A tunnelling contractor lines its drives with sprayed concrete. The ground over the fresh face is unsupported, so nobody may stand there with a hose. We need a self-propelled machine that takes wet-mix concrete from a truck mixer, pumps it and sprays it on walls and crown, while the operator steers the nozzle from a safe place by remote control.

It drives between faces under its own power and works from the tunnel's mains, with no engine running while it sprays. If the mains fail, it must still fold up and drive out. It carries its own air supply and a standard container of accelerator. Rebound, grout, water and falling stones are normal, and the crew must be able to wash it out and change wearing parts underground.

| Subject | Target or limit |
|---|---|
| Volume | 20 machines a year |
| Selling price | about EUR 400,000 |
| Concrete output | at least 25 m³/h |
| Delivery line | rated for 65 bar |
| Nozzle height | at least 9 m |
| Load at the nozzle (hose and jet reaction) | 100 kg |
| Mains | 400 V, 250 A outlet, up to 60 m away; motors of 132 kW in all |
| Travel | 15 km/h on the level; 20% ramp when loaded |
| Stowed size, length × width × height | 12 × 3.5 × 3.8 m |
| Outer turning radius | 12 m |
| Mass without accelerator, oil, fuel and water | 13.5 t |
| Accelerator container | 1,000 L, base 1,200 × 1,000 mm, 1,160 mm high |
| Driver's cab | protects in a rollover and from falling rock |

**Design reasoning**

**Getting to the face**

Three limits shape the carrier: 12 m of length, a 12 m turning radius and the price. A rigid frame with steered front wheels is the obvious start. On the 4.75 m wheelbase that this load needs, 30° of steering puts the front axle on a 9.5 m radius and the rear one on 8.2 m, so the rear wheels cut in by 1.3 m. In a narrow drive that means the wall. Steering all four wheels cures it, but needs two steered drive axles.

I bend the frame instead. The hinge lies 2,300 mm from the front axle and 2,450 mm from the rear one. At 30° the two run on 8.88 and 8.84 m, so the rear wheels follow the front ones within 40 mm. Both axles are then the same bought, unsteered unit, which serves the price. Two 80/45 cylinders cross the hinge. At full lock one pushes on a 250 mm lever and the other pulls on 277 mm: 100 × 0.25 + 69 × 0.277 = 44 kN·m at 200 bar.

A diesel that does everything would need well over 130 kW and would run at the face. I split the work. A 74.5 kW diesel only drives, steers and folds. Mains motors of 55 kW for oil and 75 kW for air do the spraying; with the compressor's fan that makes 131.5 kW.

Loaded, the machine weighs about 14 t, and a 20% ramp asks for some 30 kN with rolling resistance. Low gear gives 1,650 N·m × 16 / 0.54 m = 49 kN, high gear only 19 kN. So the transfer box has two speeds, for 7.6 and 20 km/h.

**Pushing the concrete**

A squeeze pump is simple, but its hose won't live at the pressure for which the line is rated. I take two pistons of 180 mm bore and 1,000 mm stroke, with an S-shaped tube that swings between them. The drive cylinders are 110/63. Oil enters one on its rod side, and what that piston displaces drives the other out. 135 L/min on 6,386 mm² gives 352 mm/s, or 32 m³/h while a piston moves, and about 30 m³/h with a 0.2 s changeover. A 150 mm bore at the same speed gives 22 m³/h and fails.

Concrete pressure is 50 bar at 200 bar of oil and 63 bar at the relief setting. One stroke then pushes with 160 kN. Four M20 tie rods, drawn to 100 kN each, keep the cylinders clamped metal to metal.

Throwing the S-tube over in 0.2 s takes 0.56 L of oil, a rate of 168 L/min. No pump here should be sized for that, so a 6 L accumulator supplies it. The tube is cast steel with a 15 mm wall, sand cast, which needs only a pattern and a core box. Its cutting ring runs on a plate of 450 HB wear steel, pressed on by a rubber spring and taken up by nuts on the shaft.

The steel line narrows from DN150 to DN125 along the left side, and a long tapered bend leads into a DN65 hose. At 65 bar the DN150 pipe, with its 4.5 mm wall, sees 6.5 × 150 / 9 = 108 MPa.

**Carrying the nozzle**

Fixed arms of full length would reach the crown, but a forearm 2.4 m longer adds 2.1 m to the folded machine: 12.6 m. So both arms telescope, each in two stages: 2 × 1,000 mm in the main arm and 2 × 1,200 mm in the forearm. A single 2,400 mm stage can't hide in a forearm tube 1,820 mm long.

With the main arm at 60° and the forearm upright, the tip stands at 1.62 + 3.28 + 5.15 + 0.41 = 10.5 m. Slew, lift, two telescopes, pitch, swing, roll, tilt and a small orbit that spreads the jet make nine axes.

The sections are S355 hollow sections on greased bronze pads, with shims to take up wear. Fully out and level, with 100 kg at the nozzle, my mass count gives these loads:

- Lift: about 51 kN·m. The 125 mm cylinder pushes with 245 kN on a 433 mm lever, 106 kN·m. At 60° the lever is 301 mm and gives 74, where about 33 is needed.
- Pitch: about 16 kN·m. The 110/50 cylinder pulls with 151 kN on at least 155 mm, 23 kN·m.
- Slew: 100 kg sideways at 9.4 m is 9.2 kN·m, against 16 from the motor, 30:1 gearbox, pinion and ring.
- Roll and tilt: under 0.8 kN·m each, against 1.1.
- Inner main section, 150 × 200 × 8: 27.5 kN·m at the mouth is 95 MPa.

In each arm both telescope barrels stand on the middle section. Oil enters through the first cylinder's hollow rod, and a short link feeds the second, so no hose has to travel inside. The pitch cylinder lies largely inside a drum, which shields it from rebound, and comes out with the drum's cover. The concrete, air and accelerator hoses run outside through three rings, with a loop beside the main arm that pays out as the boom extends.

**Standing still while reaching**

Wide outriggers would foul the drive, so two legs drop inside the machine's width, 2.08 m apart, with 62 kN each. The rear axle rocks ±8° for rough floors. Left free, it would support the frame at one central point, and by rough estimate full reach sideways would then tip the machine. Two cylinders lock the axle while the legs are down. They are the same 63/36 × 180 type that swings the S-tube, one more item saved.

**Building it, and keeping it alive**

At 20 a year I avoid costly tooling. Frames, hopper trough and turret are mostly laser-cut S355 plate, with the heaviest plates flame-cut and bored, all welded. The folded sheets of tanks, cabinets and panels are S235. Pins are turned from 42CrMo4, and those of the frame hinge, main arm and knuckle run in bronze bushes. Engine, axles, compressor, hydraulic cylinders and gearboxes are bought.

The two frames, with the tanks on the front one, are welded and bored first. The rear frame gets its axle, the two are pinned together, and the front axle follows. The pump is built on a bench and bolted in as one unit. Compressor, power pack, reel, container and cab follow, then the boom, nested on its own bench, and last wheels, concrete line, hoses and cables. For washing out, five grate bars lift as a flap and a gate opens the trough. The pistons come back into the water box for new cups. A hatch in the cab floor opens the engine.

The mains cable, 70 m long, winds on a reel ahead of slip rings. It must be run off before the power is on, because wound up it can't shed its heat. A switch that feels the wound cable must hold both starters off until only the turns at its anchor are left.

**Against the brief**

- Output: not shown yet; 30 m³/h with full cylinders, so 25 needs them 83% full. Filling with a stiff mix and the pressure lost in the DN65 hose are to be tested.
- Line at 65 bar: met by the pipes as new, at 108 MPa against 235 for even S235; the hose ends are rated at 85 bar. The bought taper pipe, bends, couplings and hose must be ordered for the same pressure. Wear and the pulsing at the collars' welds will set their life, still to be worked out.
- Nozzle height: met, 10.5 m.
- 100 kg at the nozzle: missed in one pose. With the forearm's swing axis lying level and the forearm fully out to the side, the swing drive needs about 16 kN·m and is rated at 14.5. The swing motor must grow from 160 to 200 cm³, for 14.5 × 200 / 160 = 18.1 kN·m, with a worm gear rated for it; the swing slows by a fifth. A worm starts harder than it runs, so its start in this pose is to be tested. On level ground all other drives carry the load.
- Mains: met in power, 131.5 of 132 kW, with 70 m of cable. The current, about 236 A, has a thin margin to 250 A, so the motors' data sheets must confirm it, and the starting current must be worked out and tested.
- Travel: met, 20 km/h and the 20% ramp.
- Stowed size: met, about 10.5 × 3.0 × 3.4 m over hose bend and lamps.
- Turning radius: met, about 10.7 m.
- Mass: about 12 t by estimate, to be weighed.
- Container: met in size; two bearers take its 1,200 × 1,000 mm base. But the bolts need feet 45 mm longer at each end, so clamps must replace them.
- No engine while spraying: met.
- Remote control: a joystick box works boom and pump; its range, and the stop if its signal fails, are to be tested.
- Washing out and wearing parts: flap, gate and water box serve them; how the cutting ring comes out past the S-tube must be worked out.
- Leaving without mains: missed in part. Boom and legs fold, since the engine's steering pump also feeds the boom valves. But the cable reel gets its oil only from the mains pumps, so the cable must be taken aboard by hand. The reel's motor must move to a further section of the boom valves, which costs two more hoses over the hinge; else the cable switch, which stops the mains pumps, would stop the reel as well.
- Cab: too weak by the sum, and to be tested. The four upper corners of the frame, at 30 kN·m each, bear about 75 kN sideways. ISO 3471 asks 60 × 1.4^1.2 = 90 kN of a 14 t wheel loader, so posts and bows need heavier tube, for at least 30 × 90 / 75 = 36 kN·m a corner, and the cab's feet and mounts must hold a fifth more; the weighed mass sets the final load. No beam ties the two bows lengthwise, so that load needs its own sum, as does the 8 mm roof under falling rock (ISO 3449).
- Price: not costed; a priced parts list must come before release. Equal axles, shared cylinders, cut plate and bought drives serve it.
- Volume: the processes suit 20 a year and need no costly tools; shop hours are still to be counted.

Some weak spots stay open. The oil tank holds 170 L for pumps of 299 L/min, so it relies on a baffle, a large return filter and a 15 kW cooler; the heat balance in a warm tunnel is to be worked out. At 50 bar of concrete the pump takes 45 kW of oil power, about 50 of the motor's 55 kW with losses, and above that, or when other drives work too, a power limiter slows the oil; the output left then needs a sum. The hopper's steel rim stands at 1.9 m, high for a truck mixer. The contractor must tell us his chutes' height; if they are lower, the hopper must come down or a ramp be agreed. Stability and leg loads at full reach must be worked out from the weighed masses, then tested with weights. Nothing yet stops the boom from reaching out with the legs up or the axle free: pressure switches in both legs and a switch on the lock's valve must bar outward moves until all hold, and legs and lock must stay as they are until the boom is back on its rest. The model below still lacks every change I name here, and no machine may leave before all of them are in it.

design.py (build123d, millimetres) builds the pieces and their assembly, and ends with product, the parts list, where each made piece names the folder of its shop programs. Part 1 of 10:

FILE: design.py
"""Articulated wet-mix shotcrete robot: carrier, concrete pump and nine-axis spraying boom."""

import math
from collections import namedtuple
from functools import cache

from build123d import *


STEER, LIFT, PITCH, SWING, TILT, CONE = 25, 28, -1, 180, 35, 4

# Carrier. X runs backward; the front frame's sizes count from the hinge, the rear frame's from its axle
HALF_WIDTH = 1150
HINGE_X = -2450
FRONT_AXLE_X = -2300
TYRE_D, TYRE_W = 1075, 405  # 16/70-20
AXLE_Z = TYRE_D / 2
RAIL_Y, RAIL_T = 450, 20
RAIL_IN = RAIL_Y - RAIL_T
TURRET_X, NOSE_Z = -3980, 940
STEER_LOCK, AXLE_ROCK = 30, 8

# Plate and fits
SKIN_T, PANEL_T, GUARD_T, DECK_T, WEB_T, LUG_T, HEAVY_T = 2, 3, 5, 8, 12, 20, 25
PIN_PLAY, BUSH_GRIP, END_PLAY, PAD_PLAY = 0.08, 0.1, 0.5, 0.5
PIN_FLANGE_T, BUSH_FLANGE_T, BUSH_WALL = 12, 5, 5
FOOT_T, CLINCH_D, GROMMET_D = 12, 8.7, 90
SWITCH_THREAD, PANEL_THREAD = (12, 1), (22, 1.5)  # proximity switches; ISO 8434-1 unions, locks and IEC 60947-5-1 buttons
SOCKET_D = 32  # passes the socket for an M12

# Metric threads: pitch, clearance hole, hexagon across flats, head height, nut height
METRIC = {3: (0.5, 3.4, 5.5, 2, 2.4), 5: (0.8, 5.5, 8, 3.5, 4.7), 6: (1, 6.6, 10, 4, 5.2), 8: (1.25, 9, 13, 5.3, 6.8), 10: (1.5, 11, 16, 6.4, 8.4),
          12: (1.75, 13.5, 18, 7.5, 10.8), 16: (2, 17.5, 24, 10, 14.8), 20: (2.5, 22, 30, 12.5, 18), 24: (3, 26, 36, 15, 21.5)}

Bolts = namedtuple("Bolts", "d length places")  # each place is the middle of a head's bearing face, with Z out of the work
Ram = namedtuple("Ram", "bore rod stroke shut pin eye", defaults=(0, 0))  # a hydraulic cylinder; shut is its length drawn in
Tube = namedtuple("Tube", "width height wall start end")  # an EN 10219 hollow section
Pin = namedtuple("Pin", "d length")

# Rear frame and deck
DECK_Z, DECK_X = 1520, (-1400, 810)
DECK_UNDER, SKIRT_IN = DECK_Z - DECK_T, HALF_WIDTH - DECK_T
BELLY_Z, BULKHEAD_X, SKID_Z = 620, -2000, 1350
REAR_ARCH = (-890, 480), (-890, 1240), (-670, DECK_UNDER)
COOLER_X, COOLER_Z = (-1490, -900), (620, 1020)
HANGER_X, HANGER_T, AXLE_TRUNNION_D = 205, 50, 150
TRANSFER_X, TRANSFER_FLANGES, PINION_X = -1350, (-1430, -1030), -345
CARDAN_X, SLIP_L, SLIP_FLATS = 250, 300, 41  # the two joints stand equally far from the hinge
AXLE_RATIO, HANGER_BOSS_D, AXLE_WALL_T, HANGER_FEED_R = 16, 200, 30, 90
LOCK_X, LOCK_EYE, LOCK_FOOT = 70, (580, 150), (RAIL_Y + 83, 655)  # from the axle's middle
HUB_Y, TYRE_Y = 1010, HALF_WIDTH - TYRE_W / 2

# Hinge and steering
HINGE_Z, TONGUE_T, TONGUE_R = (660, 1170), 60, 120
TONGUE_RISE = HEAVY_T + END_PLAY + BUSH_FLANGE_T
HINGE_PIN = Pin(80, TONGUE_T + 2 * TONGUE_RISE)
STEER_RAM, STEER_Z, STEER_Y, STEER_FOOT_X, STEER_EYE_X = Ram(80, 45, 305, 734, 40, 50), 900, 300, -1600, -40  # the cylinders' ends are the steering stops

# Front frame
FRONT_X, FRONT_TOP, FENDER_Z, FRONT_BELLY = (-4450, -425), 1450, 1400, AXLE_Z + 125
FRONT_ARCH = (-1730, 1030), (-1860, FENDER_Z), (-2800, FENDER_Z), (-2980, 940)
FRONT_DECK_X, NOSE_BACK, NOSE_UNDER = (-2850, -1950), -3330, 790
REST_X, REST_Y, REST_Z = -2550, 260, 2060
LEG_X, LEG_Y = -3660, 1040
LEG_WEB_X, LEG_ROOT_Z = (LEG_X - 33, LEG_X + 8), 750
LEG_GUIDE, LEG_TUBE = Tube(120, 120, 8, 650, 1700), Tube(100, 100, 6, 640, 1675)
LEG_JACK, LEG_STRIP = 150, (74, 600, 1.5)  # travel below the tyres; a wear strip
LEG_RAM = Ram(63, 45, LEG_TUBE.start - 2 * LUG_T + LEG_JACK, LEG_GUIDE.end - LEG_TUBE.start)
BEARER_X, BEARER_Z, MOUNT_H = (-1780, -1520, -980), 725, 40
STEP_X = (-1500, -750)
HOSE_RING = (-1838, -1260, 900)

# Concrete pump and hopper, counted along the S-tube's axis from the inside of the front wall
PUMP_X, PUMP_Z, PUMP_TILT = 1040, 1217, 6
BACK_WALL_T, BOX_WALL_T = 30, 45
TROUGH_L, TROUGH_TOP, TROUGH = 700, 280, ((250, -400, 120), (600, -40, 120))
HOPPER_Y, HOPPER_FOOT, HOPPER_BACK, RIM_Z = 620, TROUGH_TOP + DECK_T, 935, (725, 785, 930)
RIM_X, GUARD_SLOPE = (480, HOPPER_BACK), ((-200, 950), (5, HOPPER_FOOT))
PUMP_BORE, PUMP_TUBE_D, PUMP_TUBE_L, PUMP_STROKE, PISTON_L = 180, 200, 1150, 1000, 90
CUP_LEAD, RING_LEAD, RING_LEAD_L = 2.5, 0.5, 2  # a concrete cylinder's chamfers, inside and outside
BAND_Z, CUP_H = (16, 72), 22
S_OFFSET, S_SWING, S_RADIUS, S_D, S_BORE, S_START = 240, 30, 300, 190, 160, 110
S_BEND = math.degrees(math.acos(1 - S_OFFSET / (2 * S_RADIUS)))
S_LENGTH = 2 * S_RADIUS * math.sin(math.radians(S_BEND))
S_SHAFT_D, S_SQUARE, S_LEVER, S_LEVER_X, S_HUB_D, S_HUB_L, S_ARM_T = 90, 68, 180, -172, 140, 81, 60
CUTTING_RING_D, TAKE_UP = 220, 3
S_TAPER_L, S_SEAT_D, S_KEY, S_KEY_FLOOR = 100, 130, (22, 14, 80), 33.5  # DIN 1448 shaft end, taper 1:10
S_THREAD, S_NUT_H, S_RELIEF, S_THREAD_L = (64, 4), 32, 8, (74, 44)  # front and back
S_SQUARE_X, S_TAPER_X = S_LEVER_X - S_HUB_L / 2 + TAKE_UP, S_START - S_ARM_T
S_SHAFT_X = S_SQUARE_X - S_THREAD_L[0], S_TAPER_X + S_TAPER_L - 2 + S_THREAD_L[1]
S_KEY_Z = S_TAPER_X + S_TAPER_L / 2 - S_SHAFT_X[0]
JOURNAL_D, LIP_SEAL_D, WIPER_Z, OUTLET_BUSH_Z, OUTLET_SEAL_Z = 175, 190, (-109, -97), (-97, -53), (-46, -34)
OUTLET_FEED_Z = -62
REGISTER_L, SPOOL_L, SPOOL_FLANGE_T = 30, 185, 25
WATER_BOX_X, WATER_BOX_Y, WATER_BOX_Z = (-1435, -1220), 226, (-340, -75)
DRIVE_RAM, SWING_FOOT = Ram(110, 63, PUMP_STROKE, 0), (505, 168)
SWING_EYE = S_LEVER * math.sin(math.radians(S_SWING)), S_LEVER * math.cos(math.radians(S_SWING))
SWING_RAM = Ram(63, 36, 180, math.dist(SWING_FOOT, SWING_EYE), 30, 40)  # its ends stop the S-tube over each port
AGITATOR_X, AGITATOR_Z, AGITATOR_D, DRAIN_X, DRAIN_DROP = 380, 130, 50, 220, 65
GROOVE_W = 5.6  # for O-rings of 5 mm
FLAP_T = 6
GRATE_Z, GRATE_X = 680, (20, 720)
GRATE_BARS, GRATE_BAR_H, FLAP_BARS, FLAP_PIVOT = range(-520, 521, 65), 30, 5, (550, 720)
FLAP_TIP = FLAP_PIVOT[0] - GRATE_BARS[-FLAP_BARS] + WEB_T / 2, GRATE_Z + LUG_T + GRATE_BAR_H - FLAP_PIVOT[1]
FLAP_SWING = 90 + math.degrees(math.asin((HOPPER_Y - GUARD_T - FLAP_PIVOT[0]) / math.hypot(*FLAP_TIP)) - math.atan(FLAP_TIP[1] / FLAP_TIP[0]))
GATE_Y, GATE_SWING = 135, 332.9  # clear of the drain from 60 degrees on, the gate can swing round to the screw's other side
RIB_L, RIB_H, RIB_X, RIB_Z, SMALL_LUG, FUNNEL_LUG_X = 316, 18, 645, 610, 20, 540

# Delivery line: DN150 from the outlet, DN125 along the side, DN65 in the hose
OUTLET_X, LINE_Y, REDUCER_END, LINE_END = 900, -1250, 560, -2260
BIG_PIPE, SMALL_PIPE, HOSE_PIPE = (159, 150, 175), (133, 125, 148), (76, 65, 89)  # outside, bore, collar
OUTLET_ELBOW, LINE_ELBOW = (315, 230, 180), (360, 270, 220)  # leg in, leg out, radius
TAIL_R, TAIL_L, TAIL_TURN = 220, 300, 22
FERRULE_D, FERRULE_L = 98, 90
COLLAR_L, LINE_RESTS = 40, (700, -860, -1900)
GASKET_T, GASKET_FREE = 3, 4  # squeezed, and as cut

# Compressor housing, main cabinet, cable reel and accelerator tank, on the rear frame
HOUSING_X, HOUSING_Y, HOUSING_Z, POST_LEG = (-2390, -1415), (-HALF_WIDTH, 850), (SKID_Z + 105, 2385), 165
Case = namedtuple("Case", "width height depth")
MAIN_CASE, SMALL_CASE = Case(1150, 980, 370), Case(610, 430, 300)
DOOR_DEPTH, DOOR_MARGIN, DOOR_LAP, LOCK_INSET, DOOR_SWING = 20, 22, 26, 75, 145
FOAM_T, FOAM_W, FOAM_BITE = 25, 22, 10  # a door seal as cut, and how much of its width is pressed
FACE_T, CAM_T = 5, 5  # the plate that takes hinges and cams, and a cam
LEFT_LEAF, RIGHT_LEAF, SMALL_LEAF, CAB_LEAF = (610, 950), (480, 950), (566, 400), (760, 1520)
REEL_X, REEL_Y, REEL_Z, REEL_D, REEL_RIM_D, REEL_DISC_D, REEL_DRUM_D, REEL_FACES = 480, -730, 2110, 1000, 30, 540, 500, (92, 384)
REEL_SHAFT_D, REEL_KEY, REEL_KEY_Z = 60, (18, 11, 100), -220
REEL_SHAFT_Z, REEL_ENTRY_Z, REEL_BORE, REEL_KEY_DEPTH = (-350, 270), 180, 40.3, 7
REEL_COVER = (0, 40), (85, 40, 30), (125, 0, 10), (220, 0)
PEDESTAL, GUIDE_INSET = Tube(250, 150, 16, DECK_Z, 2250), 33
IBC = Case(1200, 1160, 1000)

# Tanks and cab, on the front frame
TANK_X, TANK_Y, TANK_Z = (-1720, -1265, -780), (-HALF_WIDTH, -698), (818, 988, 1790)
SUCTION_BORE, FILTER_D = 50, 130
APRON_Z = 700
PARTITION_X = TANK_X[1] - DECK_T / 2, TANK_X[1] + DECK_T / 2
CAB_PLAN = (-1890, -340), (-1890, -400), (-1560, -650), (-690, -650), (-240, -400), (-240, -340)
CAB_Z = FRONT_TOP + MOUNT_H + DECK_T, 3140
SIDE_PANE, QUARTER_PANE, CORNER_PANE, END_PANE = (620, 620), (330, 540), (180, 420), (520, 540)
CAB_POST = Tube(60, 120, 8, CAB_Z[0] + HEAVY_T, CAB_Z[1] - 120)
CAB_FRAMES, CAB_POST_Y = (CAB_PLAN[2][0] + CAB_POST.width / 2, CAB_PLAN[3][0] - CAB_POST.width / 2), -CAB_PLAN[2][1] - PANEL_T - CAB_POST.height / 2
HANDLE_L = 130
PANE_R, SEAL_W, SEAL_T, GLASS_T = 75, 24, 6, 5
BOARD, BOARD_HOLES, BOARD_T, SPACER_H = (160, 100), (150, 90), 1.6, 12

# Turret, counted from the top of its base plate
RING_H, RING_MODULE, RING_TEETH, PINION_TEETH, PINION_W, BACKLASH = 85, 6, 128, 25, 70, 0.4
RING_PCD, SLEW_CENTRES = 590, RING_MODULE * (RING_TEETH + PINION_TEETH) / 2
SLEW_SPLINE = 10, 72, 78, 12  # ISO 14: teeth, bore, outside, width
TURRET_D, TURRET_IN, CHEEK_T = 760, 200 + END_PLAY, 40
LIFT_PIVOT, LIFT_FOOT = (90, 570), (210, 150)
TURRET_WEB_X, TURRET_WEB_H = (45, 225), 85
LIFT_RANGE, SLEW_TURN = (-23, 60), 320
ENCODER_L = 45

# Main arm, counted from its pivot
ARM_TUBES = Tube(250, 300, 12, -400, 1280), Tube(200, 250, 10, -340, 1335), Tube(150, 200, 8, -315, 1560)
ARM_STROKE, ARM_PAD_W = 1000, (160, 115)  # each of two stages
PAD_L, PAD_INSET, PAD_HOLES, SCRAPER_T = 140, 75, (42, 18), 6
SHIM_T, SHIM_W = 0.5, 115  # under a mouth pad
LIFT_EYE, KNUCKLE_PIVOT = (1210, -250), (1760, 40)
DRUM_D, DRUM_T, DRUM_X, DRUM_Z = 300, 6, (520, 1160), 320
PITCH_FOOT, PITCH_EYE = (600, 350), (-110, 280)
PITCH_RANGE, SWING_TURN = (-62, 30), 240
TRUNNION_PIN, KNUCKLE_PIN = Pin(80, CHEEK_T + 63), Pin(70, 241)
LIFT_RAM, PITCH_RAM = Ram(125, 70, 585, 935, 60, 80), Ram(110, 50, 435, 928, 50, 60)

# Knuckle, counted from its pivot, and forearm, counted from the swing axis
TABLE_Z, SWING_DRIVE_H, FOREARM_Z, KNUCKLE_IN = 390, 90, 650, 100 + END_PLAY
FORE_TUBES = Tube(180, 260, 6, -170, 1650), Tube(140, 220, 6, -110, 1705), Tube(100, 180, 6, -85, 2030)
FORE_STROKE, FORE_PAD_W = 1200, (115, 75)  # each of two stages
GUARD_X, GUARD_Z = (480, 1625), (55, 200)
OIL_PIPE_D, OIL_PIPE_X, OIL_PIPE_Z, PIPE_CLAMP_X = 18, (680, 1570), range(25, -116, -35), (740, 1440)

# Spray head, counted from the tilt axis
ACTUATOR_L, TILT_X, TILT_Y, TILT_TURN = 260, 2750, 150, 120
GIMBAL_AT, ROCKER_L, YOKE_L, MIXER_Z = (60, -250, 260), 200, 60, 170
BALL_SEAT = 21.94  # 0.06 tight on a GE12
COIL_R, COIL_ARC, COIL_CUFF = 510, 85, 30
MIXER_D, MIXER_L, JET_BORE, NOZZLE_L, NOZZLE_BORE, NOZZLE_WALL = 140, 150, 65, 400, 50, 7
MIXER_FLANGE_T, MIXER_BORE, INJECTOR_SEALS = 15, 98.4, (35, MIXER_L - 35)
INLET_L, STUB_L, STUB_BORE, AIR_THREAD, CHECK_VALVE_L = 70, 55, 32, (42, 2, 18), 90  # the thread's diameter, pitch, length


# -------------------- Features

CUT = Mode.SUBTRACT
HERE = Location()
FACING = {"+Z": Rot(0, 0, 0), "-Z": Rot(180, 0, 0), "+X": Rot(0, 90, 0), "-X": Rot(0, -90, 0), "+Y": Rot(-90, 0, 0), "-Y": Rot(90, 0, 0)}
FLIP, ABOUT = FACING["-Z"], Rot(0, 0, 180)


def both(size, middle=0):
    return middle - size, middle + size


def on(way, x=0, y=0, z=0):
    """A place whose Z points that way."""
    return Pos(x, y, z) * FACING[way]


def grid(way, xs, ys, zs):
    xs, ys, zs = (v if hasattr(v, "__iter__") else [v] for v in (xs, ys, zs))
    return [on(way, x, y, z) for x in xs for y in ys for z in zs]


def circle(place, pcd, count, start=0):
    return [place * Rot(0, 0, start + 360 * k / count) * Pos(pcd / 2, 0, 0) for k in range(count)]


def at_each(places, bolts):
    """The same bolts at each of several places."""
    return bolts._replace(places=[place * p for place in places for p in bolts.places])


def aimed(frame, a, b, pin=(0, 1, 0)):
    """Places of a cylinder's barrel and rod between two points of the product, with the pins along that axis of the frame."""
    z = (Vector(b) - Vector(a)).normalized()
    return [Plane(p, Vector(way(frame, pin)).cross(z), z).location for p in (a, b)]


def spot(frame, x=0, y=0, z=0):
    return tuple((frame * Pos(x, y, z)).position)


def way(frame, v):
    v = spot(FACING[v], z=1) if isinstance(v, str) else v
    return tuple(Vector(spot(frame, *v)) - frame.position)


def level(z):
    """Sketch in x, y; extrudes upward."""
    return Plane.XY.offset(z)


def across(x):
    """Sketch in y, z; extrudes toward +X."""
    return Plane.YZ.offset(x)


def side(y):
    """Sketch in x, z; extrudes toward -Y."""
    return Plane.XZ.offset(-y)


def outline(corners, plane=Plane.XY):
    """A sketch through corners (u, v), or (u, v, radius) where they are round."""
    with BuildSketch(plane, mode=Mode.PRIVATE) as sketch:
        Polygon(*[c[:2] for c in corners], align=None)
        for u, v, radius in (c for c in corners if len(c) == 3 and c[2]):
            fillet(sketch.vertices().sort_by_distance((u, v, 0))[0], radius)
    return sketch.sketch


def rect(us, vs, radius=0):
    return [(us[0], vs[0], radius), (us[1], vs[0], radius), (us[1], vs[1], radius), (us[0], vs[1], radius)]


def mirrored(half):
    """Corners of a symmetric outline from those of one half."""
    return [*half, *[(-c[0], *c[1:]) for c in reversed(half) if c[0]]]


def eye(a, centre, radius, b):
    """Corners from a anticlockwise round a boss to b."""
    c = Vector(centre)
    turns = [math.atan2(p.Y, p.X) + sense * math.acos(radius / p.length) for p, sense in ((Vector(a[:2]) - c, 1), (Vector(b[:2]) - c, -1))]
    half = (turns[1] - turns[0]) % math.tau / 2
    apex = c + Vector(math.cos(turns[0] + half), math.sin(turns[0] + half)) * (radius / math.cos(half))
    return [a, (apex.X, apex.Y, radius), b]


def folded(corners, t, plane=Plane.XY):
    """The section of a sheet that lies left of the line through corners. The inside radius is 2 t, unless a corner gives its own."""
    points = [Vector(c[:2]) for c in corners]
    runs = [(b - a).normalized() for a, b in zip(points, points[1:])]
    near, far = [], []
    for corner, p, d, e in zip(corners, points, [runs[0], *runs], [*runs, runs[-1]]):
        q = p + Vector(-(d + e).Y, (d + e).X) * (t / (1 + d.dot(e)))
        turn = d.cross(e).Z if d is not e else 0
        inside = (corner[2] if len(corner) == 3 else 2 * t) * bool(turn)
        near.append((p.X, p.Y, inside + t * (turn > 0)))
        far.append((q.X, q.Y, inside + t * (turn < 0)))
    return outline(near + far[::-1], plane)


def block(xs, ys, zs, radius=0, mode=Mode.ADD):
    extrude(outline(rect(xs, ys, radius), level(min(zs))), abs(zs[1] - zs[0]), mode=mode)


def boss(places, d, length, mode=Mode.ADD):
    with Locations(places):
        Cylinder(d / 2, length, align=(Align.CENTER, Align.CENTER, Align.MIN), mode=mode)


def bore(places, d, length):
    boss(places, d, length, CUT)


def turned(profile, place=HERE, mode=Mode.ADD):
    """Revolves (radius, z) corners about the Z of a place."""
    revolve(place * outline(profile, Plane.XZ), Axis(place), mode=mode)


def sleeve(outside, inside, length, lead=1):
    """A ring from z = 0 with a lead-in at both ends of its bore."""
    r = inside / 2
    turned([(r + lead, 0), (outside / 2, 0), (outside / 2, length), (r + lead, length), (r, length - lead), (r, lead)])


def hexagon(flats, place, height, mode=Mode.ADD):
    with BuildSketch(mode=Mode.PRIVATE) as sketch:
        RegularPolygon(flats / 2, 6, major_radius=False)
    extrude(place * sketch.sketch, height, mode=mode)


def tube_face(tube, grow=0):
    return rect(both(tube.width / 2 + grow), both(tube.height / 2 + grow), 2 * tube.wall + grow)


def hollow_section(tube, plane=across):
    extrude(outline(tube_face(tube), plane(tube.start)), tube.end - tube.start)
    extrude(outline(tube_face(tube, -tube.wall), plane(tube.start)), tube.end - tube.start, mode=CUT)


def shanks(bolts, piece):
    """The bolts' places as the piece at that place sees them, with Z into the work."""
    return [piece.inverse() * p * FLIP for p in bolts.places]


def behind(bolts, grip):
    """The places of the bolts' nuts."""
    return [p * on("-Z", z=-grip) for p in bolts.places]


def clinch(bolts, piece=HERE):
    bore(shanks(bolts, piece), CLINCH_D, bolts.length)


def clear(bolts, piece=HERE):
    bore(shanks(bolts, piece), METRIC[bolts.d][1], bolts.length)


def tap(bolts, piece=HERE):
    bore(shanks(bolts, piece), bolts.d, bolts.length + max(bolts.d / 2, 4))


def tap_through(bolts, piece=HERE):
    bore(shanks(bolts, piece), bolts.d, bolts.length + HEAVY_T)


def tap_blind(bolts, piece=HERE, core=0):
    """The thread runs two pitches past the tip, the core hole three more, or as deep as given."""
    pitch = METRIC[bolts.d][0]
    r, thread = (bolts.d - pitch) / 2, bolts.length + 2 * pitch
    core = core or thread + 3 * pitch
    for place in shanks(bolts, piece):
        turned([(0, 0), (bolts.d / 2, 0), (bolts.d / 2, thread), (r, thread), (r, core), (0, core + 0.6 * r)], place, CUT)


def shank(d, length):
    turned([(0, 0), (d / 2, 0), (d / 2, 0.6 - length), (d / 2 - 0.6, -length), (0, -length)])


def hexagon_head(flats, height):
    hexagon(flats, HERE, height)
    bevel = 0.08 * flats
    turned([(0, 0), (0.499 * flats, 0), (0.6 * flats, bevel), (0.6 * flats, height - bevel), (0.499 * flats, height), (0, height)], mode=Mode.INTERSECT)


@cache
def make_bolt(d, length):
    # ISO 4017, grade 10.9; set with thread locker unless it has a lock nut
    with BuildPart() as part:
        hexagon_head(*METRIC[d][2:4])
        shank(d, length)
    return part.part


@cache
def make_cap_screw(d, length):
    # ISO 4762, grade 12.9, set with thread locker
    with BuildPart() as part:
        r = METRIC[d][2] / 2
        turned([(0, 0), (r, 0), (r, 0.9 * d), (r - 0.09 * d, d), (0, d)])
        hexagon(round(0.8 * d), on("-Z", z=d), 0.55 * d, CUT)
        shank(d, length)
    return part.part


@cache
def make_nut(d):
    # ISO 4032
    with BuildPart() as part:
        hexagon_head(METRIC[d][2], METRIC[d][4])
        bore(HERE, d, d)
    return part.part


@cache
def make_thin_nut():
    # Fine thread; holds what goes through a panel
    with BuildPart() as part:
        hexagon_head(30, 7)
        bore(HERE, PANEL_THREAD[0], 7)
    return part.part


@cache
def make_lock_nut(d):
    # ISO 7040
    with BuildPart() as part:
        flats, height = METRIC[d][2], METRIC[d][4]
        hexagon_head(flats, height)
        turned([(0, height), (0.47 * flats, height), (0.4 * flats, height + 0.3 * d), (0, height + 0.3 * d)])
        bore(HERE, d, 2 * d)
    return part.part


def bolted(frame, bolts, make=make_bolt):
    return [frame * place * make(bolts.d, bolts.length) for place in bolts.places]


def flanged_pin(pin):
    """A pivot pin along +Z with its keeper flange under z = 0, a grinding relief and a grease way."""
    r, flange = (pin.d - PIN_PLAY) / 2, pin.d / 2 + 25
    feed = min(pin.length - 42, 60)
    turned([(0, -PIN_FLANGE_T), (flange - 1, -PIN_FLANGE_T), (flange, 1 - PIN_FLANGE_T), (flange, 0), (r - 0.5, 0), (r - 0.5, 3), (r, 3), (r, pin.length - 3), (r - 1, pin.length), (0, pin.length)])
    clear(keeper(pin, [HERE]))
    tap_blind(Bolts(8, 8, [NIPPLE]), core=PIN_FLANGE_T + feed + 6)
    bore(on("+Y", 0, -pin.d, feed), 4, 2 * pin.d)


NIPPLE = on("-Z", z=-PIN_FLANGE_T)


def keeper(pin, places):
    """The two screws that hold the flange of a pin at each place."""
    return at_each(places, Bolts(8, 25, circle(NIPPLE, pin.d + 26, 2)))


def flanged_bush(d, length):
    """A bronze bush along +Z with its thrust flange under z = 0. Its bore closes to d as it is pressed in."""
    r, seat, flange = (d + BUSH_GRIP) / 2, d / 2 + BUSH_WALL + BUSH_GRIP / 2, d / 2 + 3 * BUSH_WALL
    turned([(r + 1, -BUSH_FLANGE_T), (flange, -BUSH_FLANGE_T), (flange, 0), (seat, 0), (seat, length - 2), (seat - 0.7, length), (r + 1, length), (r, length - 1), (r, 1 - BUSH_FLANGE_T)])


def grease_way(nipple, depth):
    tap_blind(Bolts(8, 8, [nipple]), core=depth)


def grease_ring(d, z):
    """A groove round a bush, under its housing's grease way, and two holes from there to the journal."""
    turned(rect((d / 2 + BUSH_WALL - 1.5, d), both(3, z)), mode=CUT)
    bore([p * on("+X") for p in circle(Pos(0, 0, z), d - 4, 2)], 4, 2 * BUSH_WALL)


def barrel_tube(ram, start, nose=0):
    """Base, tube and gland of a cylinder along +Z; a nose is a longer tube with a second guide at its end."""
    r, out, floor = ram.bore / 2, ram.bore / 2 + min(10, ram.bore / 8), start + 25
    top = floor + ram.bore / 2 + ram.stroke
    turned([(0, start), (out, start), (out, top + r), (ram.rod / 2 + 0.05, top + r), (ram.rod / 2 + 0.05, top), (r, top), (r, floor), (0, floor)])
    if nose:
        turned([(r, 0), (out, 0), (out, nose), (ram.rod / 2 + 0.05, nose), (ram.rod / 2 + 0.05, nose - ram.bore), (r, nose - ram.bore)], Pos(0, 0, top + r))


def piston_rod(ram, start, end=0):
    """Piston and rod, which hang from z = 0 into a barrel that begins start from its own end."""
    r, floor = ram.bore / 2 - 0.05, start + 25 - ram.shut
    turned([(0, floor), (r, floor), (r, floor + ram.bore / 2), (ram.rod / 2, floor + ram.bore / 2), (ram.rod / 2, end), (0, end)])


def ram_eye(ram):
    boss(on("+Y", y=-ram.eye / 2), 1.8 * ram.pin, ram.eye)
    bore(on("+Y", y=-ram.eye / 2), ram.pin, ram.eye)


def eye_barrel(ram):
    start = ram.pin + 25
    barrel_tube(ram, start)
    block(both(0.6 * ram.pin), both(ram.eye / 2 - 2), (0, start + 5))
    block((ram.bore / 2 + 2, ram.bore / 2 + 45), both(25), (start + 20, start + 110), 4)  # load-holding valve with both ports
    ram_eye(ram)


def eye_rod(ram):
    piston_rod(ram, ram.pin + 25)
    ram_eye(ram)


def fork_faces(ram):
    """Where the two lugs of a cylinder's eye begin, along its pin."""
    return -ram.eye / 2 - END_PLAY - LUG_T, ram.eye / 2 + END_PLAY


def ram_pin(ram):
    return Pin(ram.pin, ram.eye + 2 * (END_PLAY + LUG_T))


def pin_hole(pin, place, length):
    """The bore for a pin that enters at place, and the threads for its flange."""
    bore(place, pin.d, length)
    bore([p * FLIP * Pos(0, 0, PIN_FLANGE_T) for p in keeper(pin, [place]).places], 8, length)


def spur_teeth(module, teeth, backlash, plane=Plane.XY):
    """A 20 degree involute wheel with a tooth on +X."""
    pitch_r = module * teeth / 2
    base, root, tip = pitch_r * math.cos(math.radians(20)), pitch_r - 1.25 * module, pitch_r + module
    involute = lambda r: math.tan(math.acos(base / r)) - math.acos(base / r)
    half = lambda r: (math.pi * module / 2 - backlash) / (2 * pitch_r) + involute(pitch_r) - involute(max(r, base))
    flank = lambda sense, r: Vector(r, 0).rotate(Axis.Z, math.degrees(sense * half(r)))
    blend = 0.47 * module * (root < base)  # the hob's fillet
    foot = lambda sense: flank(sense, root).rotate(Axis.Z, math.degrees(sense * blend / root))
    radii = [max(base, root) + (tip - max(base, root)) * (k / 4) ** 1.5 for k in range(5)]
    with BuildLine(mode=Mode.PRIVATE) as tooth:
        for sense in (-1, 1):
            Spline(*[flank(sense, r) for r in radii])
            if root < base:
                Line(flank(sense, base), flank(sense, root + blend))
                TangentArc(flank(sense, root + blend), foot(sense), tangent=-flank(sense, root))
        RadiusArc(flank(1, tip), flank(-1, tip), tip)
        RadiusArc(foot(-1).rotate(Axis.Z, 360 / teeth), foot(1), root)
    return plane * Face(Wire([edge.rotate(Axis.Z, 360 * k / teeth) for k in range(teeth) for edge in tooth.edges()]))


def keyseat(place, width, length, depth):
    """A round-ended seat for a DIN 6885 key, sunk from place along its -Z."""
    with BuildSketch(mode=Mode.PRIVATE) as sketch:
        SlotOverall(length, width)
    extrude(place * sketch.sketch, -depth, mode=CUT)


def spline_corners(play=0):
    teeth, inside, outside, width = SLEW_SPLINE
    half = (width - play) / 2
    root, tip = (math.sqrt(((d - play) / 2) ** 2 - half ** 2) for d in (inside, outside))
    land = Vector((inside - play) / 2, 0).rotate(Axis.Z, 180 / teeth)
    return [tuple(Vector(c).rotate(Axis.Z, 360 * k / teeth))[:2] for k in range(teeth) for c in ((root, -half), (tip, -half), (tip, half), (root, half), land)]


def parallel_key(width, height, length):
    with BuildSketch(mode=Mode.PRIVATE) as sketch:
        SlotOverall(length, width)
    extrude(sketch.sketch, height)


def tongue(reach, t):
    """A hinge plate that reaches along +X from its pin to the bulkhead."""
    extrude(outline(eye((reach, 380), (0, 0), TONGUE_R, (reach, -380))), t)


def shaft_flange(place, tapped):
    """A DIN 120 flange whose face looks along the Z of its place."""
    boss(place * FLIP, 120, 14)
    bore(circle(place * FLIP, 101.5, 8, 22.5), 10 if tapped else METRIC[10][1], 14)


def cardan_fork():
    """Its pins lie on Y, its shaft along +X."""
    turned([(0, 62), (68, 62), (68, 78), (30, 100), (0, 100)], on("+X"))
    for y in (-42, 60):
        extrude(outline(eye((62, 28), (0, 0), 21, (62, -28)), side(y)), 18)
    bore(on("+Y", y=-60), 24, 120)


def jointed_shaft(length):
    cardan_fork()
    boss(on("+X", 100), 60, length - 100)
    turned(rect((20, 38), (-130, -50), 8), on("+X", length))
    shaft_flange(on("+X", length), False)


def footed(bolts, margin=18):
    """The base plate of a bought unit, under its bolts."""
    xs, ys, zs = zip(*(p.position for p in bolts.places))
    block((min(xs) - margin, max(xs) + margin), (min(ys) - margin, max(ys) + margin), (0, zs[0]), 8)
    clear(bolts)


def feet(x, y):
    return Bolts(12, 35, grid("+Z", both(x), both(y), FOOT_T))


def trough_wall(x, t):
    (y0, z0, r), (y1, z1, _) = TROUGH
    extrude(outline(mirrored([(y0 + 5, z0 - 12, r + 12), (y1 + 12, z1 - 5, r + 12), (y1 + 12, TROUGH_TOP)]), across(x)), t)


def s_bend(d, mode=Mode.ADD):
    """Two opposite bends from the offset inlet, which points along X, up to the axis."""
    for x, z, turn in ((0, -S_OFFSET, 1), (S_LENGTH, 0, -1)):
        with BuildSketch(on("+X", x, 0, z), mode=Mode.PRIVATE) as section:
            Circle(d / 2)
        revolve(section.sketch, Axis((x, 0, z + turn * S_RADIUS), (0, -1, 0)), S_BEND, mode=mode)


def square_hole(length):
    block(both(S_SQUARE / 2), both(S_SQUARE / 2), (0, length), mode=CUT)


def collar(pipe, place=HERE):
    """The weld-on end of a concrete pipe; its face is at the place and it runs along +Z."""
    outside, inside, rim = (d / 2 for d in pipe)
    turned([(inside, 0), (rim, 0), (rim, 16), (outside, 16), (outside, COLLAR_L), (inside, COLLAR_L)], place)


def elbow(leg_in, leg_out, radius):
    """Comes in along +Z and leaves along +X."""
    with BuildLine(Plane.XZ, mode=Mode.PRIVATE) as path:
        FilletPolyline((0, COLLAR_L), (0, leg_in), (leg_out - COLLAR_L, leg_in), radius=radius)
    with BuildSketch(level(COLLAR_L), mode=Mode.PRIVATE) as section:
        Circle(BIG_PIPE[0] / 2)
        Circle(BIG_PIPE[1] / 2, mode=CUT)
    sweep(section.sketch, path.line)
    collar(BIG_PIPE)
    collar(BIG_PIPE, on("-X", leg_out, 0, leg_in))


def coupling_bolts(pipe):
    return at_each([HERE, ABOUT], Bolts(12, 45, [on("+Y", pipe[2] / 2 + 34, 24, 0)]))


def coupling_half(pipe):
    neck, rim, half = pipe[0] / 2 + 0.5, pipe[2] / 2, 16 + GASKET_T / 2
    boss(Pos(0, 0, -32), 2 * rim + 32, 64)
    extrude(outline(rect(both(rim + 52), both(20), 15), side(24)), 24)
    turned([(0, -32), (neck, -32), (neck, -half), (rim, -half), (rim, half), (neck, half), (neck, 32), (0, 32)], mode=CUT)
    split(bisect_by=side(1), keep=Keep.BOTTOM)
    bolts = coupling_bolts(pipe)
    clear(bolts._replace(places=bolts.places[:1]))
    tap(bolts._replace(places=bolts.places[1:]))


def pipe_saddle(reach, drop):
    extrude(outline([(-100, -2), (-100, -50, 20), (-50, -100, 30), (reach, -drop), (reach, -2)], across(0)), LUG_T)
    bore(on("+X"), SMALL_PIPE[0], LUG_T)
    tap_blind(STRAP_BOLTS)


def tray(width, length, depth, t):
    """A sheet whose face lies on z = 0, with its four edges folded down."""
    extrude(folded(mirrored([(width / 2, -depth), (width / 2, 0)]), t, side(0)), length / 2 - 4 * t, both=True)
    extrude(folded(mirrored([(length / 2, -depth), (length / 2, 0)]), t, across(0)), width / 2 - 4 * t, both=True)


def locks(leaf, heights):
    return grid("+Z", leaf[0] / 2 - LOCK_INSET, heights, 0)


def door_hinges(leaf):
    return grid("+Z", -leaf[0] / 2 - 9, both(0.35 * leaf[1]), -6)


def door(leaf, heights):
    """Hinged at its -X edge."""
    tray(*leaf, DOOR_DEPTH, SKIN_T)
    bore([p * FLIP for p in locks(leaf, heights)], PANEL_THREAD[0] + 0.4, SKIN_T)


def door_seal(leaf):
    """A strip stuck inside the door. The doorway's edge presses only its outer part, so that a hand shuts the door."""
    for lap, mode in ((DOOR_LAP - FOAM_BITE, Mode.ADD), (DOOR_LAP - FOAM_BITE + FOAM_W, CUT)):
        extrude(outline(rect(both(leaf[0] / 2 - lap), both(leaf[1] / 2 - lap), 15 + DOOR_LAP - lap), level(-SKIN_T)), -FOAM_T, mode=mode)


def lock_spindle(frame_t):
    seat = -DOOR_DEPTH - frame_t
    turned([(0, seat), (6.5, seat), (6.5, -20.1), (5, -20.1), (5, 6.1), (11, 6.1), (11, 10), (0, 10)])
    block(both(4), both(4), (seat - CAM_T, seat))
    tap(CAM_BOLT, Pos(0, 0, frame_t - FACE_T))


def lock_cam():
    tip, top = LOCK_INSET - DOOR_LAP + 9, -DOOR_DEPTH - FACE_T
    block((-10, tip), both(10), (top - CAM_T, top), 5)
    extrude(outline(mirrored([(10, top - CAM_T), (36, top - 7 - CAM_T), (36, top - 7), (10, top)]), across(tip)), -28)
    block(both(4.02), both(4.02), (top - CAM_T, 0), mode=CUT)


def doorway(leaf, place):
    extrude(place * outline(rect(both(leaf[0] / 2 - DOOR_LAP), both(leaf[1] / 2 - DOOR_LAP), 10)), -2 * DOOR_DEPTH, mode=CUT)


def case_shell(case):
    """Sides and back of a cabinet whose face lies on y = 0."""
    extrude(folded(mirrored([(case.width / 2, FACE_T), (case.width / 2, case.depth)]), SKIN_T, level(PANEL_T)), case.height - 2 * PANEL_T)


def case_lid(case):
    block(both(case.width / 2), (0, case.depth), (0, PANEL_T), 2)


def case_face(case):
    block(both(case.width / 2), (0, FACE_T), (PANEL_T, case.height - PANEL_T))


def case_mounts(case):
    return grid("+Z", both(case.width / 2 - 70), (80, case.depth - 80), -MOUNT_H)


def case_bolts(case, roof=False):
    return at_each(case_mounts(case), Bolts(12, 20, [Pos(0, 0, MOUNT_H + (case.height if roof else PANEL_T))]))


def gear_bolts(case):
    return Bolts(6, 12, grid("+Z", 0, both(case.height / 2 + 12), 5))


def switchgear(case):
    """A unit that is screwed to a cabinet's plate, with a row of terminals at each end."""
    block(both(20), both(case.height / 2 + 22), (0, 5), 4)
    block(both(case.width / 2), both(case.height / 2), (0, case.depth / 2), 4)
    block(both(case.width / 2), both(case.height / 2 - 30), (case.depth / 2, case.depth), 4)
    clear(gear_bolts(case))


def rail_module(width, height, depth):
    """Snaps on an EN 60715 rail of 35 x 7.5."""
    block(both(width / 2), both(height / 2), (4, 0.6 * depth))
    block(both(width / 2), both(height / 3), (0.6 * depth, depth))
    extrude(outline(mirrored([(17, 4), (17, 6.4), (17.6, 6.4), (17.6, 7.5)]), across(0)), width, both=True, mode=CUT)


def facet(a, b, z, shift=0):
    """The middle of the cab's wall from a to b, with Z outward and Y up."""
    run = (Vector(b) - Vector(a)).normalized()
    return Plane((Vector(a) + Vector(b)) / 2 + run * shift + Vector(0, 0, z), run, run.cross(Vector(0, 0, 1))).location


def window(pane, grow=0):
    return outline(rect(both(pane[0] / 2 + grow), both(pane[1] / 2 + grow), PANE_R + grow))


def window_seal(pane):
    extrude(window(pane, SEAL_W), SEAL_T)
    extrude(window(pane), SEAL_T, mode=CUT)


def cab_side(plan, k):
    extrude(folded(plan, PANEL_T, level(CAB_Z[0])), CAB_Z[1] - CAB_Z[0])
    for place, pane in ((CORNER_WINDOWS[k], CORNER_PANE), (QUARTER_WINDOWS[k], QUARTER_PANE)):
        extrude(place * window(pane), 2 * PANEL_T, both=True, mode=CUT)


def tank_shell(plan, floor, cover):
    extrude(folded(plan, GUARD_T, level(floor)), TANK_Z[2] - floor)
    bore(cover * FLIP, 180, GUARD_T)
    clear(at_each([cover], COVER_BOLTS))


# -------------------- Places and bolt patterns

FRONT = HERE
REAR = Rot(0, 0, -STEER) * Pos(-HINGE_X, 0, 0)
LAMP_BOLTS = Bolts(8, 25, grid("+Z", -45, both(25), 4))
SENSOR_BOLTS = Bolts(6, 12, grid("+Z", both(42), 0, 6))
ENCODER_BOLTS, SLEW_ENCODER, SWING_ENCODER = Bolts(6, 12, grid("+Z", both(31), 0, 5)), on("-Z", z=-440), on("-Y", 235, -150, 44)

AXLE_AT = Pos(0, 0, AXLE_Z)
FRONT_AXLE_AT = Pos(FRONT_AXLE_X, 0, AXLE_Z) * ABOUT
REAR_AXLE, FRONT_AXLE = REAR * AXLE_AT, FRONT * FRONT_AXLE_AT
HUBS = [on("-Y", y=-HUB_Y), on("+Y", y=HUB_Y)]
WHEEL_BOLTS = Bolts(20, 50, circle(Pos(0, 0, 14), 275, 8, 22.5))  # ISO 4107
HANGERS = [turn * Pos(HANGER_X, 0, 0) for turn in (HERE, ABOUT)]
HANGER_NIPPLE = Pos(0, -HANGER_FEED_R, HANGER_T)
HANGER_BOLTS = Bolts(20, 50, grid("+X", HANGER_T + AXLE_WALL_T, (-165, -55, 55, 165), 290))
AXLE_BOLTS = Bolts(20, 50, grid("+Z", both(125), [*both(45, 10 - RAIL_Y), *both(45, RAIL_Y - 10)], FRONT_BELLY - AXLE_Z))
TRANSFER_BOLTS = Bolts(16, 45, grid("-X", TRANSFER_X - LUG_T, both(95), (170, 340)))
FLANGE_BOLTS = Bolts(10, 35, circle(Pos(0, 0, 14), 101.5, 8, 22.5))
REAR_CARDAN, FRONT_CARDAN = REAR_AXLE * Pos(HINGE_X + CARDAN_X, 0, 0), FRONT * AXLE_AT * ABOUT * Pos(CARDAN_X, 0, 0)
SLIP_SLEEVE, SLIP_SHAFT = REAR_CARDAN * ABOUT * Rot(0, 0, STEER / 2), FRONT_CARDAN * ABOUT * Rot(0, 0, -STEER / 2)
REAR_STEADY, FRONT_STEADY = AXLE_AT * Pos(BULKHEAD_X, 0, 0), AXLE_AT * Pos(FRONT_X[1], 0, 0) * ABOUT
STEADY_BOLTS = Bolts(12, 35, grid("+X", WEB_T, both(55), 165))
HINGE_PINS = [on("+Z", HINGE_X, 0, HINGE_Z[0]), on("-Z", HINGE_X, 0, HINGE_Z[1] + HINGE_PIN.length)]
STEER_PINS = [grid("-Z", x, both(STEER_Y), STEER_Z - fork_faces(STEER_RAM)[0]) for x in (STEER_FOOT_X, STEER_EYE_X)]
(LEFT_BARREL, LEFT_ROD), (RIGHT_BARREL, RIGHT_ROD) = (aimed(REAR, spot(REAR, STEER_FOOT_X, y, STEER_Z), (STEER_EYE_X, y, STEER_Z), (0, 0, -y)) for y in both(STEER_Y))
LOCK_PINS = [grid("-X", LOCK_X - fork_faces(SWING_RAM)[0], both(y), z) for y, z in (LOCK_FOOT, LOCK_EYE)]
(LEFT_LOCK, LEFT_LOCK_ROD), (RIGHT_LOCK, RIGHT_LOCK_ROD) = (aimed(REAR, *[spot(REAR_AXLE, LOCK_X, k * y, z) for y, z in (LOCK_FOOT, LOCK_EYE)], (k, 0, 0)) for k in both(1))
TAIL_LAMPS = grid("+X", DECK_X[1], both(980), 1235)
TAIL_LAMP_BOLTS = Bolts(6, 12, grid("+Z", 0, both(138), 5))
SIDE_LAMPS = [on(w, -1785, y, 1060) for w, y in zip(("-Y", "+Y"), both(HALF_WIDTH))]
HOSE_RING_BOLTS = Bolts(10, 35, grid("+Y", 0, -SKIRT_IN - HOSE_RING[1], (158, 186)))
OIL_COOLER = Pos(-1195, -1070, COOLER_Z[0] + GUARD_T)
OIL_COOLER_BOLTS = Bolts(8, 16, grid("-Z", both(240), both(45), -GUARD_T))
GRILLE_BOLTS = Bolts(8, 16, grid("-Y", both(255), -80, (30, 360)))
LEGS = grid("+Z", LEG_X, both(LEG_Y), 0)
LEG_BOLTS = Bolts(10, 35, circle(Pos(0, 0, LEG_GUIDE.end + LUG_T), 104, 4, 45))
FOOT_BOLT = Bolts(20, 50, [on("-Z", z=LEG_TUBE.start - LUG_T)])
MOUNT_STUD = Bolts(12, 25, [HERE])
ENGINE_MOUNTS = grid("+Z", BEARER_X[1:], both(290), BEARER_Z)
ENGINE = Pos(sum(BEARER_X[1:]) / 2, 0, BEARER_Z + MOUNT_H)
ENGINE_BOLTS = at_each(ENGINE_MOUNTS, Bolts(12, 35, [Pos(0, 0, MOUNT_H + LUG_T)]))
TRAVEL_PUMP = ENGINE * on("+X", 460, 0, 220)
TRAVEL_PUMP_BOLTS = Bolts(12, 35, grid("+Z", both(57.25), both(57.25), 18))  # SAE C
RADIATOR = Pos(BEARER_X[0], 0, BEARER_Z)
REST_BUFFER = Pos(REST_X, 0, REST_Z + 80)
CAB_MOUNTS = grid("+Z", (-1450, -800), both(530), FRONT_TOP)
TREADS = [Pos(sum(STEP_X) / 2, y, z) for y, z in ((1030, 670), (930, 970), (830, 1270), (585, 700), (585, 990))]
BATTERY_BOLTS = Bolts(12, 35, grid("+Z", both(275), 0, FOOT_T))
STEP_HOLE = on("+X", 0, 700, 1180)
ISOLATOR = on("+X", STEP_X[1] + DECK_T, 800, 1120)
BOOM_VALVES, BOOM_VALVE_BOLTS = Pos(-2210, -220, FENDER_Z), feet(215, 100)
GREASE_PUMP, SMALL_FEET = Pos(-2120, 300, FENDER_Z), feet(70, 70)

PUMP_AT = Pos(PUMP_X, 0, PUMP_Z) * Rot(0, PUMP_TILT, 0)
PUMP = REAR * PUMP_AT
S_TUBE = PUMP * Rot(-S_SWING, 0, 0)
PORTS = [Pos(spot(Rot(a, 0, 0), z=-S_OFFSET)) for a in both(S_SWING)]
INLET, S_SHAFT = Pos(0, 0, -S_OFFSET), on("+X", S_SHAFT_X[0])
HOPPER_SEAT = (-115, -230), (-115, -135), (-115, -40), (-200, -255), (-200, 0), (-280, -280), (-280, -110), (-280, 60)
PUMP_BOLTS = Bolts(20, 50, [on(w, x, y, z) for w, y in zip(("-Y", "+Y"), both(RAIL_Y)) for x, z in (*HOPPER_SEAT, (-1570, -250), (-1570, -170))])
WEAR_BOLTS = Bolts(16, 45, grid("-X", -HEAVY_T, both(245), -110) + grid("-X", -HEAVY_T, both(225), -305))
TIE_RODS = Bolts(20, 1240, grid("-X", WATER_BOX_X[1] - 22, both(255), (-245, -170)))
S_BEARING, OUTLET = on("-X", -HEAVY_T), on("+X", TROUGH_L + BACK_WALL_T)
S_BEARING_BOLTS = Bolts(16, 45, circle(Pos(0, 0, 18), 175, 4, 45))
OUTLET_BOLTS = Bolts(16, 45, circle(Pos(0, 0, 22), 256, 6, 30))
S_NUTS = [on("+X", S_TAPER_X + S_TAPER_L), *grid("-X", (S_SQUARE_X - TAKE_UP, S_SQUARE_X - TAKE_UP - S_NUT_H), 0, 0)]
OUTLET_NIPPLE, SHAFT_NIPPLE, AGITATOR_NIPPLE = Pos(-102, 0, 22), on("-X", -68, 0, 55), Rot(0, 0, 22.5) * on("+X", 70, 0, 28)
PISTONS = [port * on("+X", -HEAVY_T - 45 - PISTON_L - back) for port, back in zip(PORTS, (PUMP_STROKE, 0))]
PISTON_BOLTS = Bolts(12, 90, circle(FLIP, 90, 4, 45))
SPOOL_BOLTS, ROD_FLANGE_BOLTS = (Bolts(12, 45, circle(on("-Z", z=z - SPOOL_FLANGE_T), 90, 4)) for z in (0, -SPOOL_L))
DRIVE_BARRELS = [port * on("-X", WATER_BOX_X[0] - BOX_WALL_T) for port in PORTS]
DRIVE_BOLTS = Bolts(20, 50, grid("+Z", both(88), both(88), 28))
BOX_LID = Pos(sum(WATER_BOX_X) / 2, 0, WATER_BOX_Z[1] + 15)
BOX_LID_BOLTS = Bolts(8, 16, grid("+Z", (WATER_BOX_X[0] - WATER_BOX_X[1] - BOX_WALL_T) / 2, both(165), GUARD_T))
BOX_DRAIN = on("-Z", WATER_BOX_X[0] + 55, -150, WATER_BOX_Z[0])
STROKE_SWITCHES = [Pos(-30, port.position.Y, GUARD_T) for port in PORTS]
SWING_BARREL, SWING_ROD = aimed(PUMP, spot(PUMP, S_LEVER_X, *SWING_FOOT), spot(S_TUBE, S_LEVER_X, 0, S_LEVER), (-1, 0, 0))
SWING_PINS = [on("+X", S_LEVER_X + fork_faces(SWING_RAM)[0], *p) for p in (SWING_FOOT, (0, S_LEVER))]
AGITATOR = Pos(AGITATOR_X, 0, AGITATOR_Z)
AGITATOR_SEATS = [AGITATOR * on(w) * Pos(0, 0, TROUGH[1][0]) for w in ("-Y", "+Y")]
AGITATOR_SEAT_BOLTS, AGITATOR_END_BOLTS = Bolts(12, 35, circle(Pos(0, 0, WEB_T), 184, 4, 45)), Bolts(10, 35, circle(Pos(0, 0, 62), 112, 4))
CROSS_BOLT = Bolts(12, 90, [on("+X", 35, 0, -70)])
DRAIN = on("-Z", DRAIN_X, 0, TROUGH[0][1])
GATE_PIVOT, GATE_CLAMP = (Bolts(16, 45, [Pos(0, y, DRAIN_DROP + GASKET_T + WEB_T)]) for y in both(GATE_Y))
RIM_SIDES = [on(w, sum(RIM_X) / 2, y, RIM_Z[0]) * turn for w, y, turn in zip(("-Y", "+Y"), both(HOPPER_Y), (HERE, ABOUT))]
RIM_BACK = on("+X", HOPPER_BACK, 0, RIM_Z[0]) * Rot(0, 0, 90)
RIM_SIDE_BOLTS, RIM_BACK_BOLTS = (Bolts(8, 25, grid("+Z", xs, 30, FLAP_T + PANEL_T)) for xs in ((-170, 0, 170), range(-540, 541, 270)))
GRATE_MOUNTS = grid("+Z", GRATE_X, both(HOPPER_Y - 65), GRATE_Z - MOUNT_H)
GRATE_BOLTS = at_each(GRATE_MOUNTS, Bolts(12, 35, [Pos(0, 0, MOUNT_H + LUG_T)]))
FLAP_HINGES = [on("+X", GRATE_X[0] + 30, *FLAP_PIVOT), on("-X", GRATE_X[1] - 30, *FLAP_PIVOT)]
HOPPER_WALLS = [turn * Plane((0, -HOPPER_Y, 0), (0, 0, 1), (0, -1, 0)).location for turn in (HERE, ABOUT)]
FUNNEL_LUGS = [Pos(FUNNEL_LUG_X, 0, HOPPER_FOOT) * wall * Pos(0, 0, SMALL_LUG) for wall in HOPPER_WALLS]
GRATE_LUGS, FLAP_LUGS = ([Pos(p.position) * Pos(x, 0, 0) for p, x in zip(FLAP_HINGES, xs)] for xs in ((-WEB_T, 0), (END_PLAY, -END_PLAY - WEB_T)))
LUG_BOLT = Bolts(12, 45, [on("+X", WEB_T)])
FLAP_BOLTS = Bolts(12, 45, [p * Pos(0, 0, WEB_T + END_PLAY) for p in FLAP_HINGES])
GRATE_SWITCH = on("-Z", GRATE_X[0] + 120, HOPPER_Y - 100, GRATE_Z - MOUNT_H - DECK_T)
SWITCH_WAY = aimed(HERE, *[(x, 480, z) for x, z in GUARD_SLOPE])[1] * on("-X", z=-280)
VIBRATOR, VIBRATOR_BOLTS = Pos(600, 80, 940), feet(80, 50)
ELBOW_1 = PUMP_AT * on("+X", OUTLET_X + GASKET_T) * Rot(0, 0, -90)
LINE_X, _, LINE_Z = spot(ELBOW_1, z=OUTLET_ELBOW[0])
CROSS_PIPE = on("-Y", LINE_X, -OUTLET_ELBOW[1] - GASKET_T, LINE_Z)
ELBOW_2 = on("-Y", LINE_X, LINE_Y + LINE_ELBOW[0], LINE_Z) * ABOUT

REDUCER, SIDE_PIPE, HOSE_TAIL = (on("-X", x - GASKET_T, LINE_Y, LINE_Z) for x in (LINE_X - LINE_ELBOW[1], REDUCER_END, LINE_END))
CROSS_PIPE_L, SIDE_PIPE_L = CROSS_PIPE.position.Y - ELBOW_2.position.Y - GASKET_T, SIDE_PIPE.position.X - LINE_END
BIG_JOINTS, SMALL_JOINTS = ([p * Pos(0, 0, -GASKET_T / 2) for p in places] for places in ((ELBOW_1, CROSS_PIPE * Rot(0, 0, 60), ELBOW_2 * Rot(0, 0, 60), REDUCER), (SIDE_PIPE, HOSE_TAIL)))
TAIL_END = on("-X", -TAIL_R - TAIL_L, 0, COLLAR_L + TAIL_R)
TAIL_JOINT = REAR * HOSE_TAIL * Rot(0, 0, TAIL_TURN) * TAIL_END * Pos(0, 0, GASKET_T / 2)
HOSE_END, HOSE_MOUTH = Pos(0, 0, GASKET_T / 2), Pos(0, 0, GASKET_T / 2 + COLLAR_L + FERRULE_L)
STRAP_BOLTS = Bolts(10, 35, grid("+Z", LUG_T / 2, both(86), 20))

HOUSING = Pos(sum(HOUSING_X) / 2, sum(HOUSING_Y) / 2, HOUSING_Z[0])
HOUSING_W, HOUSING_L, HOUSING_H = (b - a for a, b in (HOUSING_X, HOUSING_Y, HOUSING_Z))
SKID_BOLTS = Bolts(12, 20, grid("+Z", (BULKHEAD_X + 40, HOUSING_X[1] - 30), both(RAIL_Y - RAIL_T / 2), SKID_Z + 4))
HOUSING_POSTS = [Rot(0, 0, 90 * k) * Pos(*((HOUSING_W / 2, HOUSING_L / 2)[::-1 if k % 2 else 1])) for k in range(4)]
PANEL_SCREW_Z = 120, HOUSING_H - 150
POST_BOLTS = Bolts(6, 12, grid("+X", SKIN_T, 14 - POST_LEG, PANEL_SCREW_Z) + grid("+Y", 14 - POST_LEG, SKIN_T, PANEL_SCREW_Z))
AIR_END, AIR_END_BOLTS = HOUSING * Pos(-140, -200, 0), feet(270, 420)
SEPARATOR, SEPARATOR_BOLTS = HOUSING * Pos(-260, 740, 0), feet(150, 150)
AFTERCOOLER, AFTERCOOLER_BOLTS = HOUSING * Pos(330, 480, 0), feet(50, 330)
MAIN_CABINET = Pos(-675, DOOR_DEPTH - HALF_WIDTH, DECK_Z + MOUNT_H)
LEFT_DOOR_AT = on("-Y", DOOR_MARGIN + (LEFT_LEAF[0] - MAIN_CASE.width) / 2, -DOOR_DEPTH, MAIN_CASE.height / 2)
RIGHT_DOOR_AT = on("-Y", (MAIN_CASE.width - RIGHT_LEAF[0]) / 2 - DOOR_MARGIN, -DOOR_DEPTH, MAIN_CASE.height / 2) * ABOUT
CABINET = REAR * MAIN_CABINET
LEFT_DOOR, RIGHT_DOOR = CABINET * LEFT_DOOR_AT, CABINET * RIGHT_DOOR_AT
RIGHT_LOCKS, STOP_BUTTON = both(388), Pos(-20, 270, 0)
GEAR_PLATE = CABINET * on("-Y", 0, MAIN_CASE.depth - 27, MAIN_CASE.height / 2)
BREAKER_CASE, STARTER_CASE, CONTROLLER_CASE = Case(140, 255, 140), Case(170, 300, 210), Case(190, 220, 50)
BREAKER, STARTERS, DIN_RAIL = Pos(-380, 220, 0), grid("+Z", (-360, -130), -190, 0), Pos(285, 150, 0)
SUPPLY, RELAY, PLC, STRIP = ((DIN_RAIL * Pos(x, 0, 0), Case(*size)) for x, size in ((-125, (110, 125, 130)), (-43, (45, 100, 115)), (29, (90, 100, 75)), (128, (100, 60, 50))))
DIN_RAIL_BOLTS = Bolts(6, 12, grid("+Z", both(195), 0, 1))
MAIN_GLANDS, SMALL_GLANDS = (grid("+Y", xs, case.depth, 55) for xs, case in ((range(-20, 481, 100), MAIN_CASE), ((-120, 0, 120), SMALL_CASE)))
MAIN_ENTRIES = ({0: 28}, {0: 28}, {0: 38}, {0: 12, 1: 7, 2: 7, 3: 7, 4: 7, 5: 7, 6: 5, 7: 5, 8: 5}, {0: 16, 2: 7, 4: 7, 6: 8, 8: 12}, {2: 6, 4: 18, 8: 18})  # seat: cable's diameter
MAINS_HANDLE = on("-X", -MAIN_CASE.width / 2, MAIN_CASE.depth - 67, MAIN_CASE.height / 2 + BREAKER.position.Y)
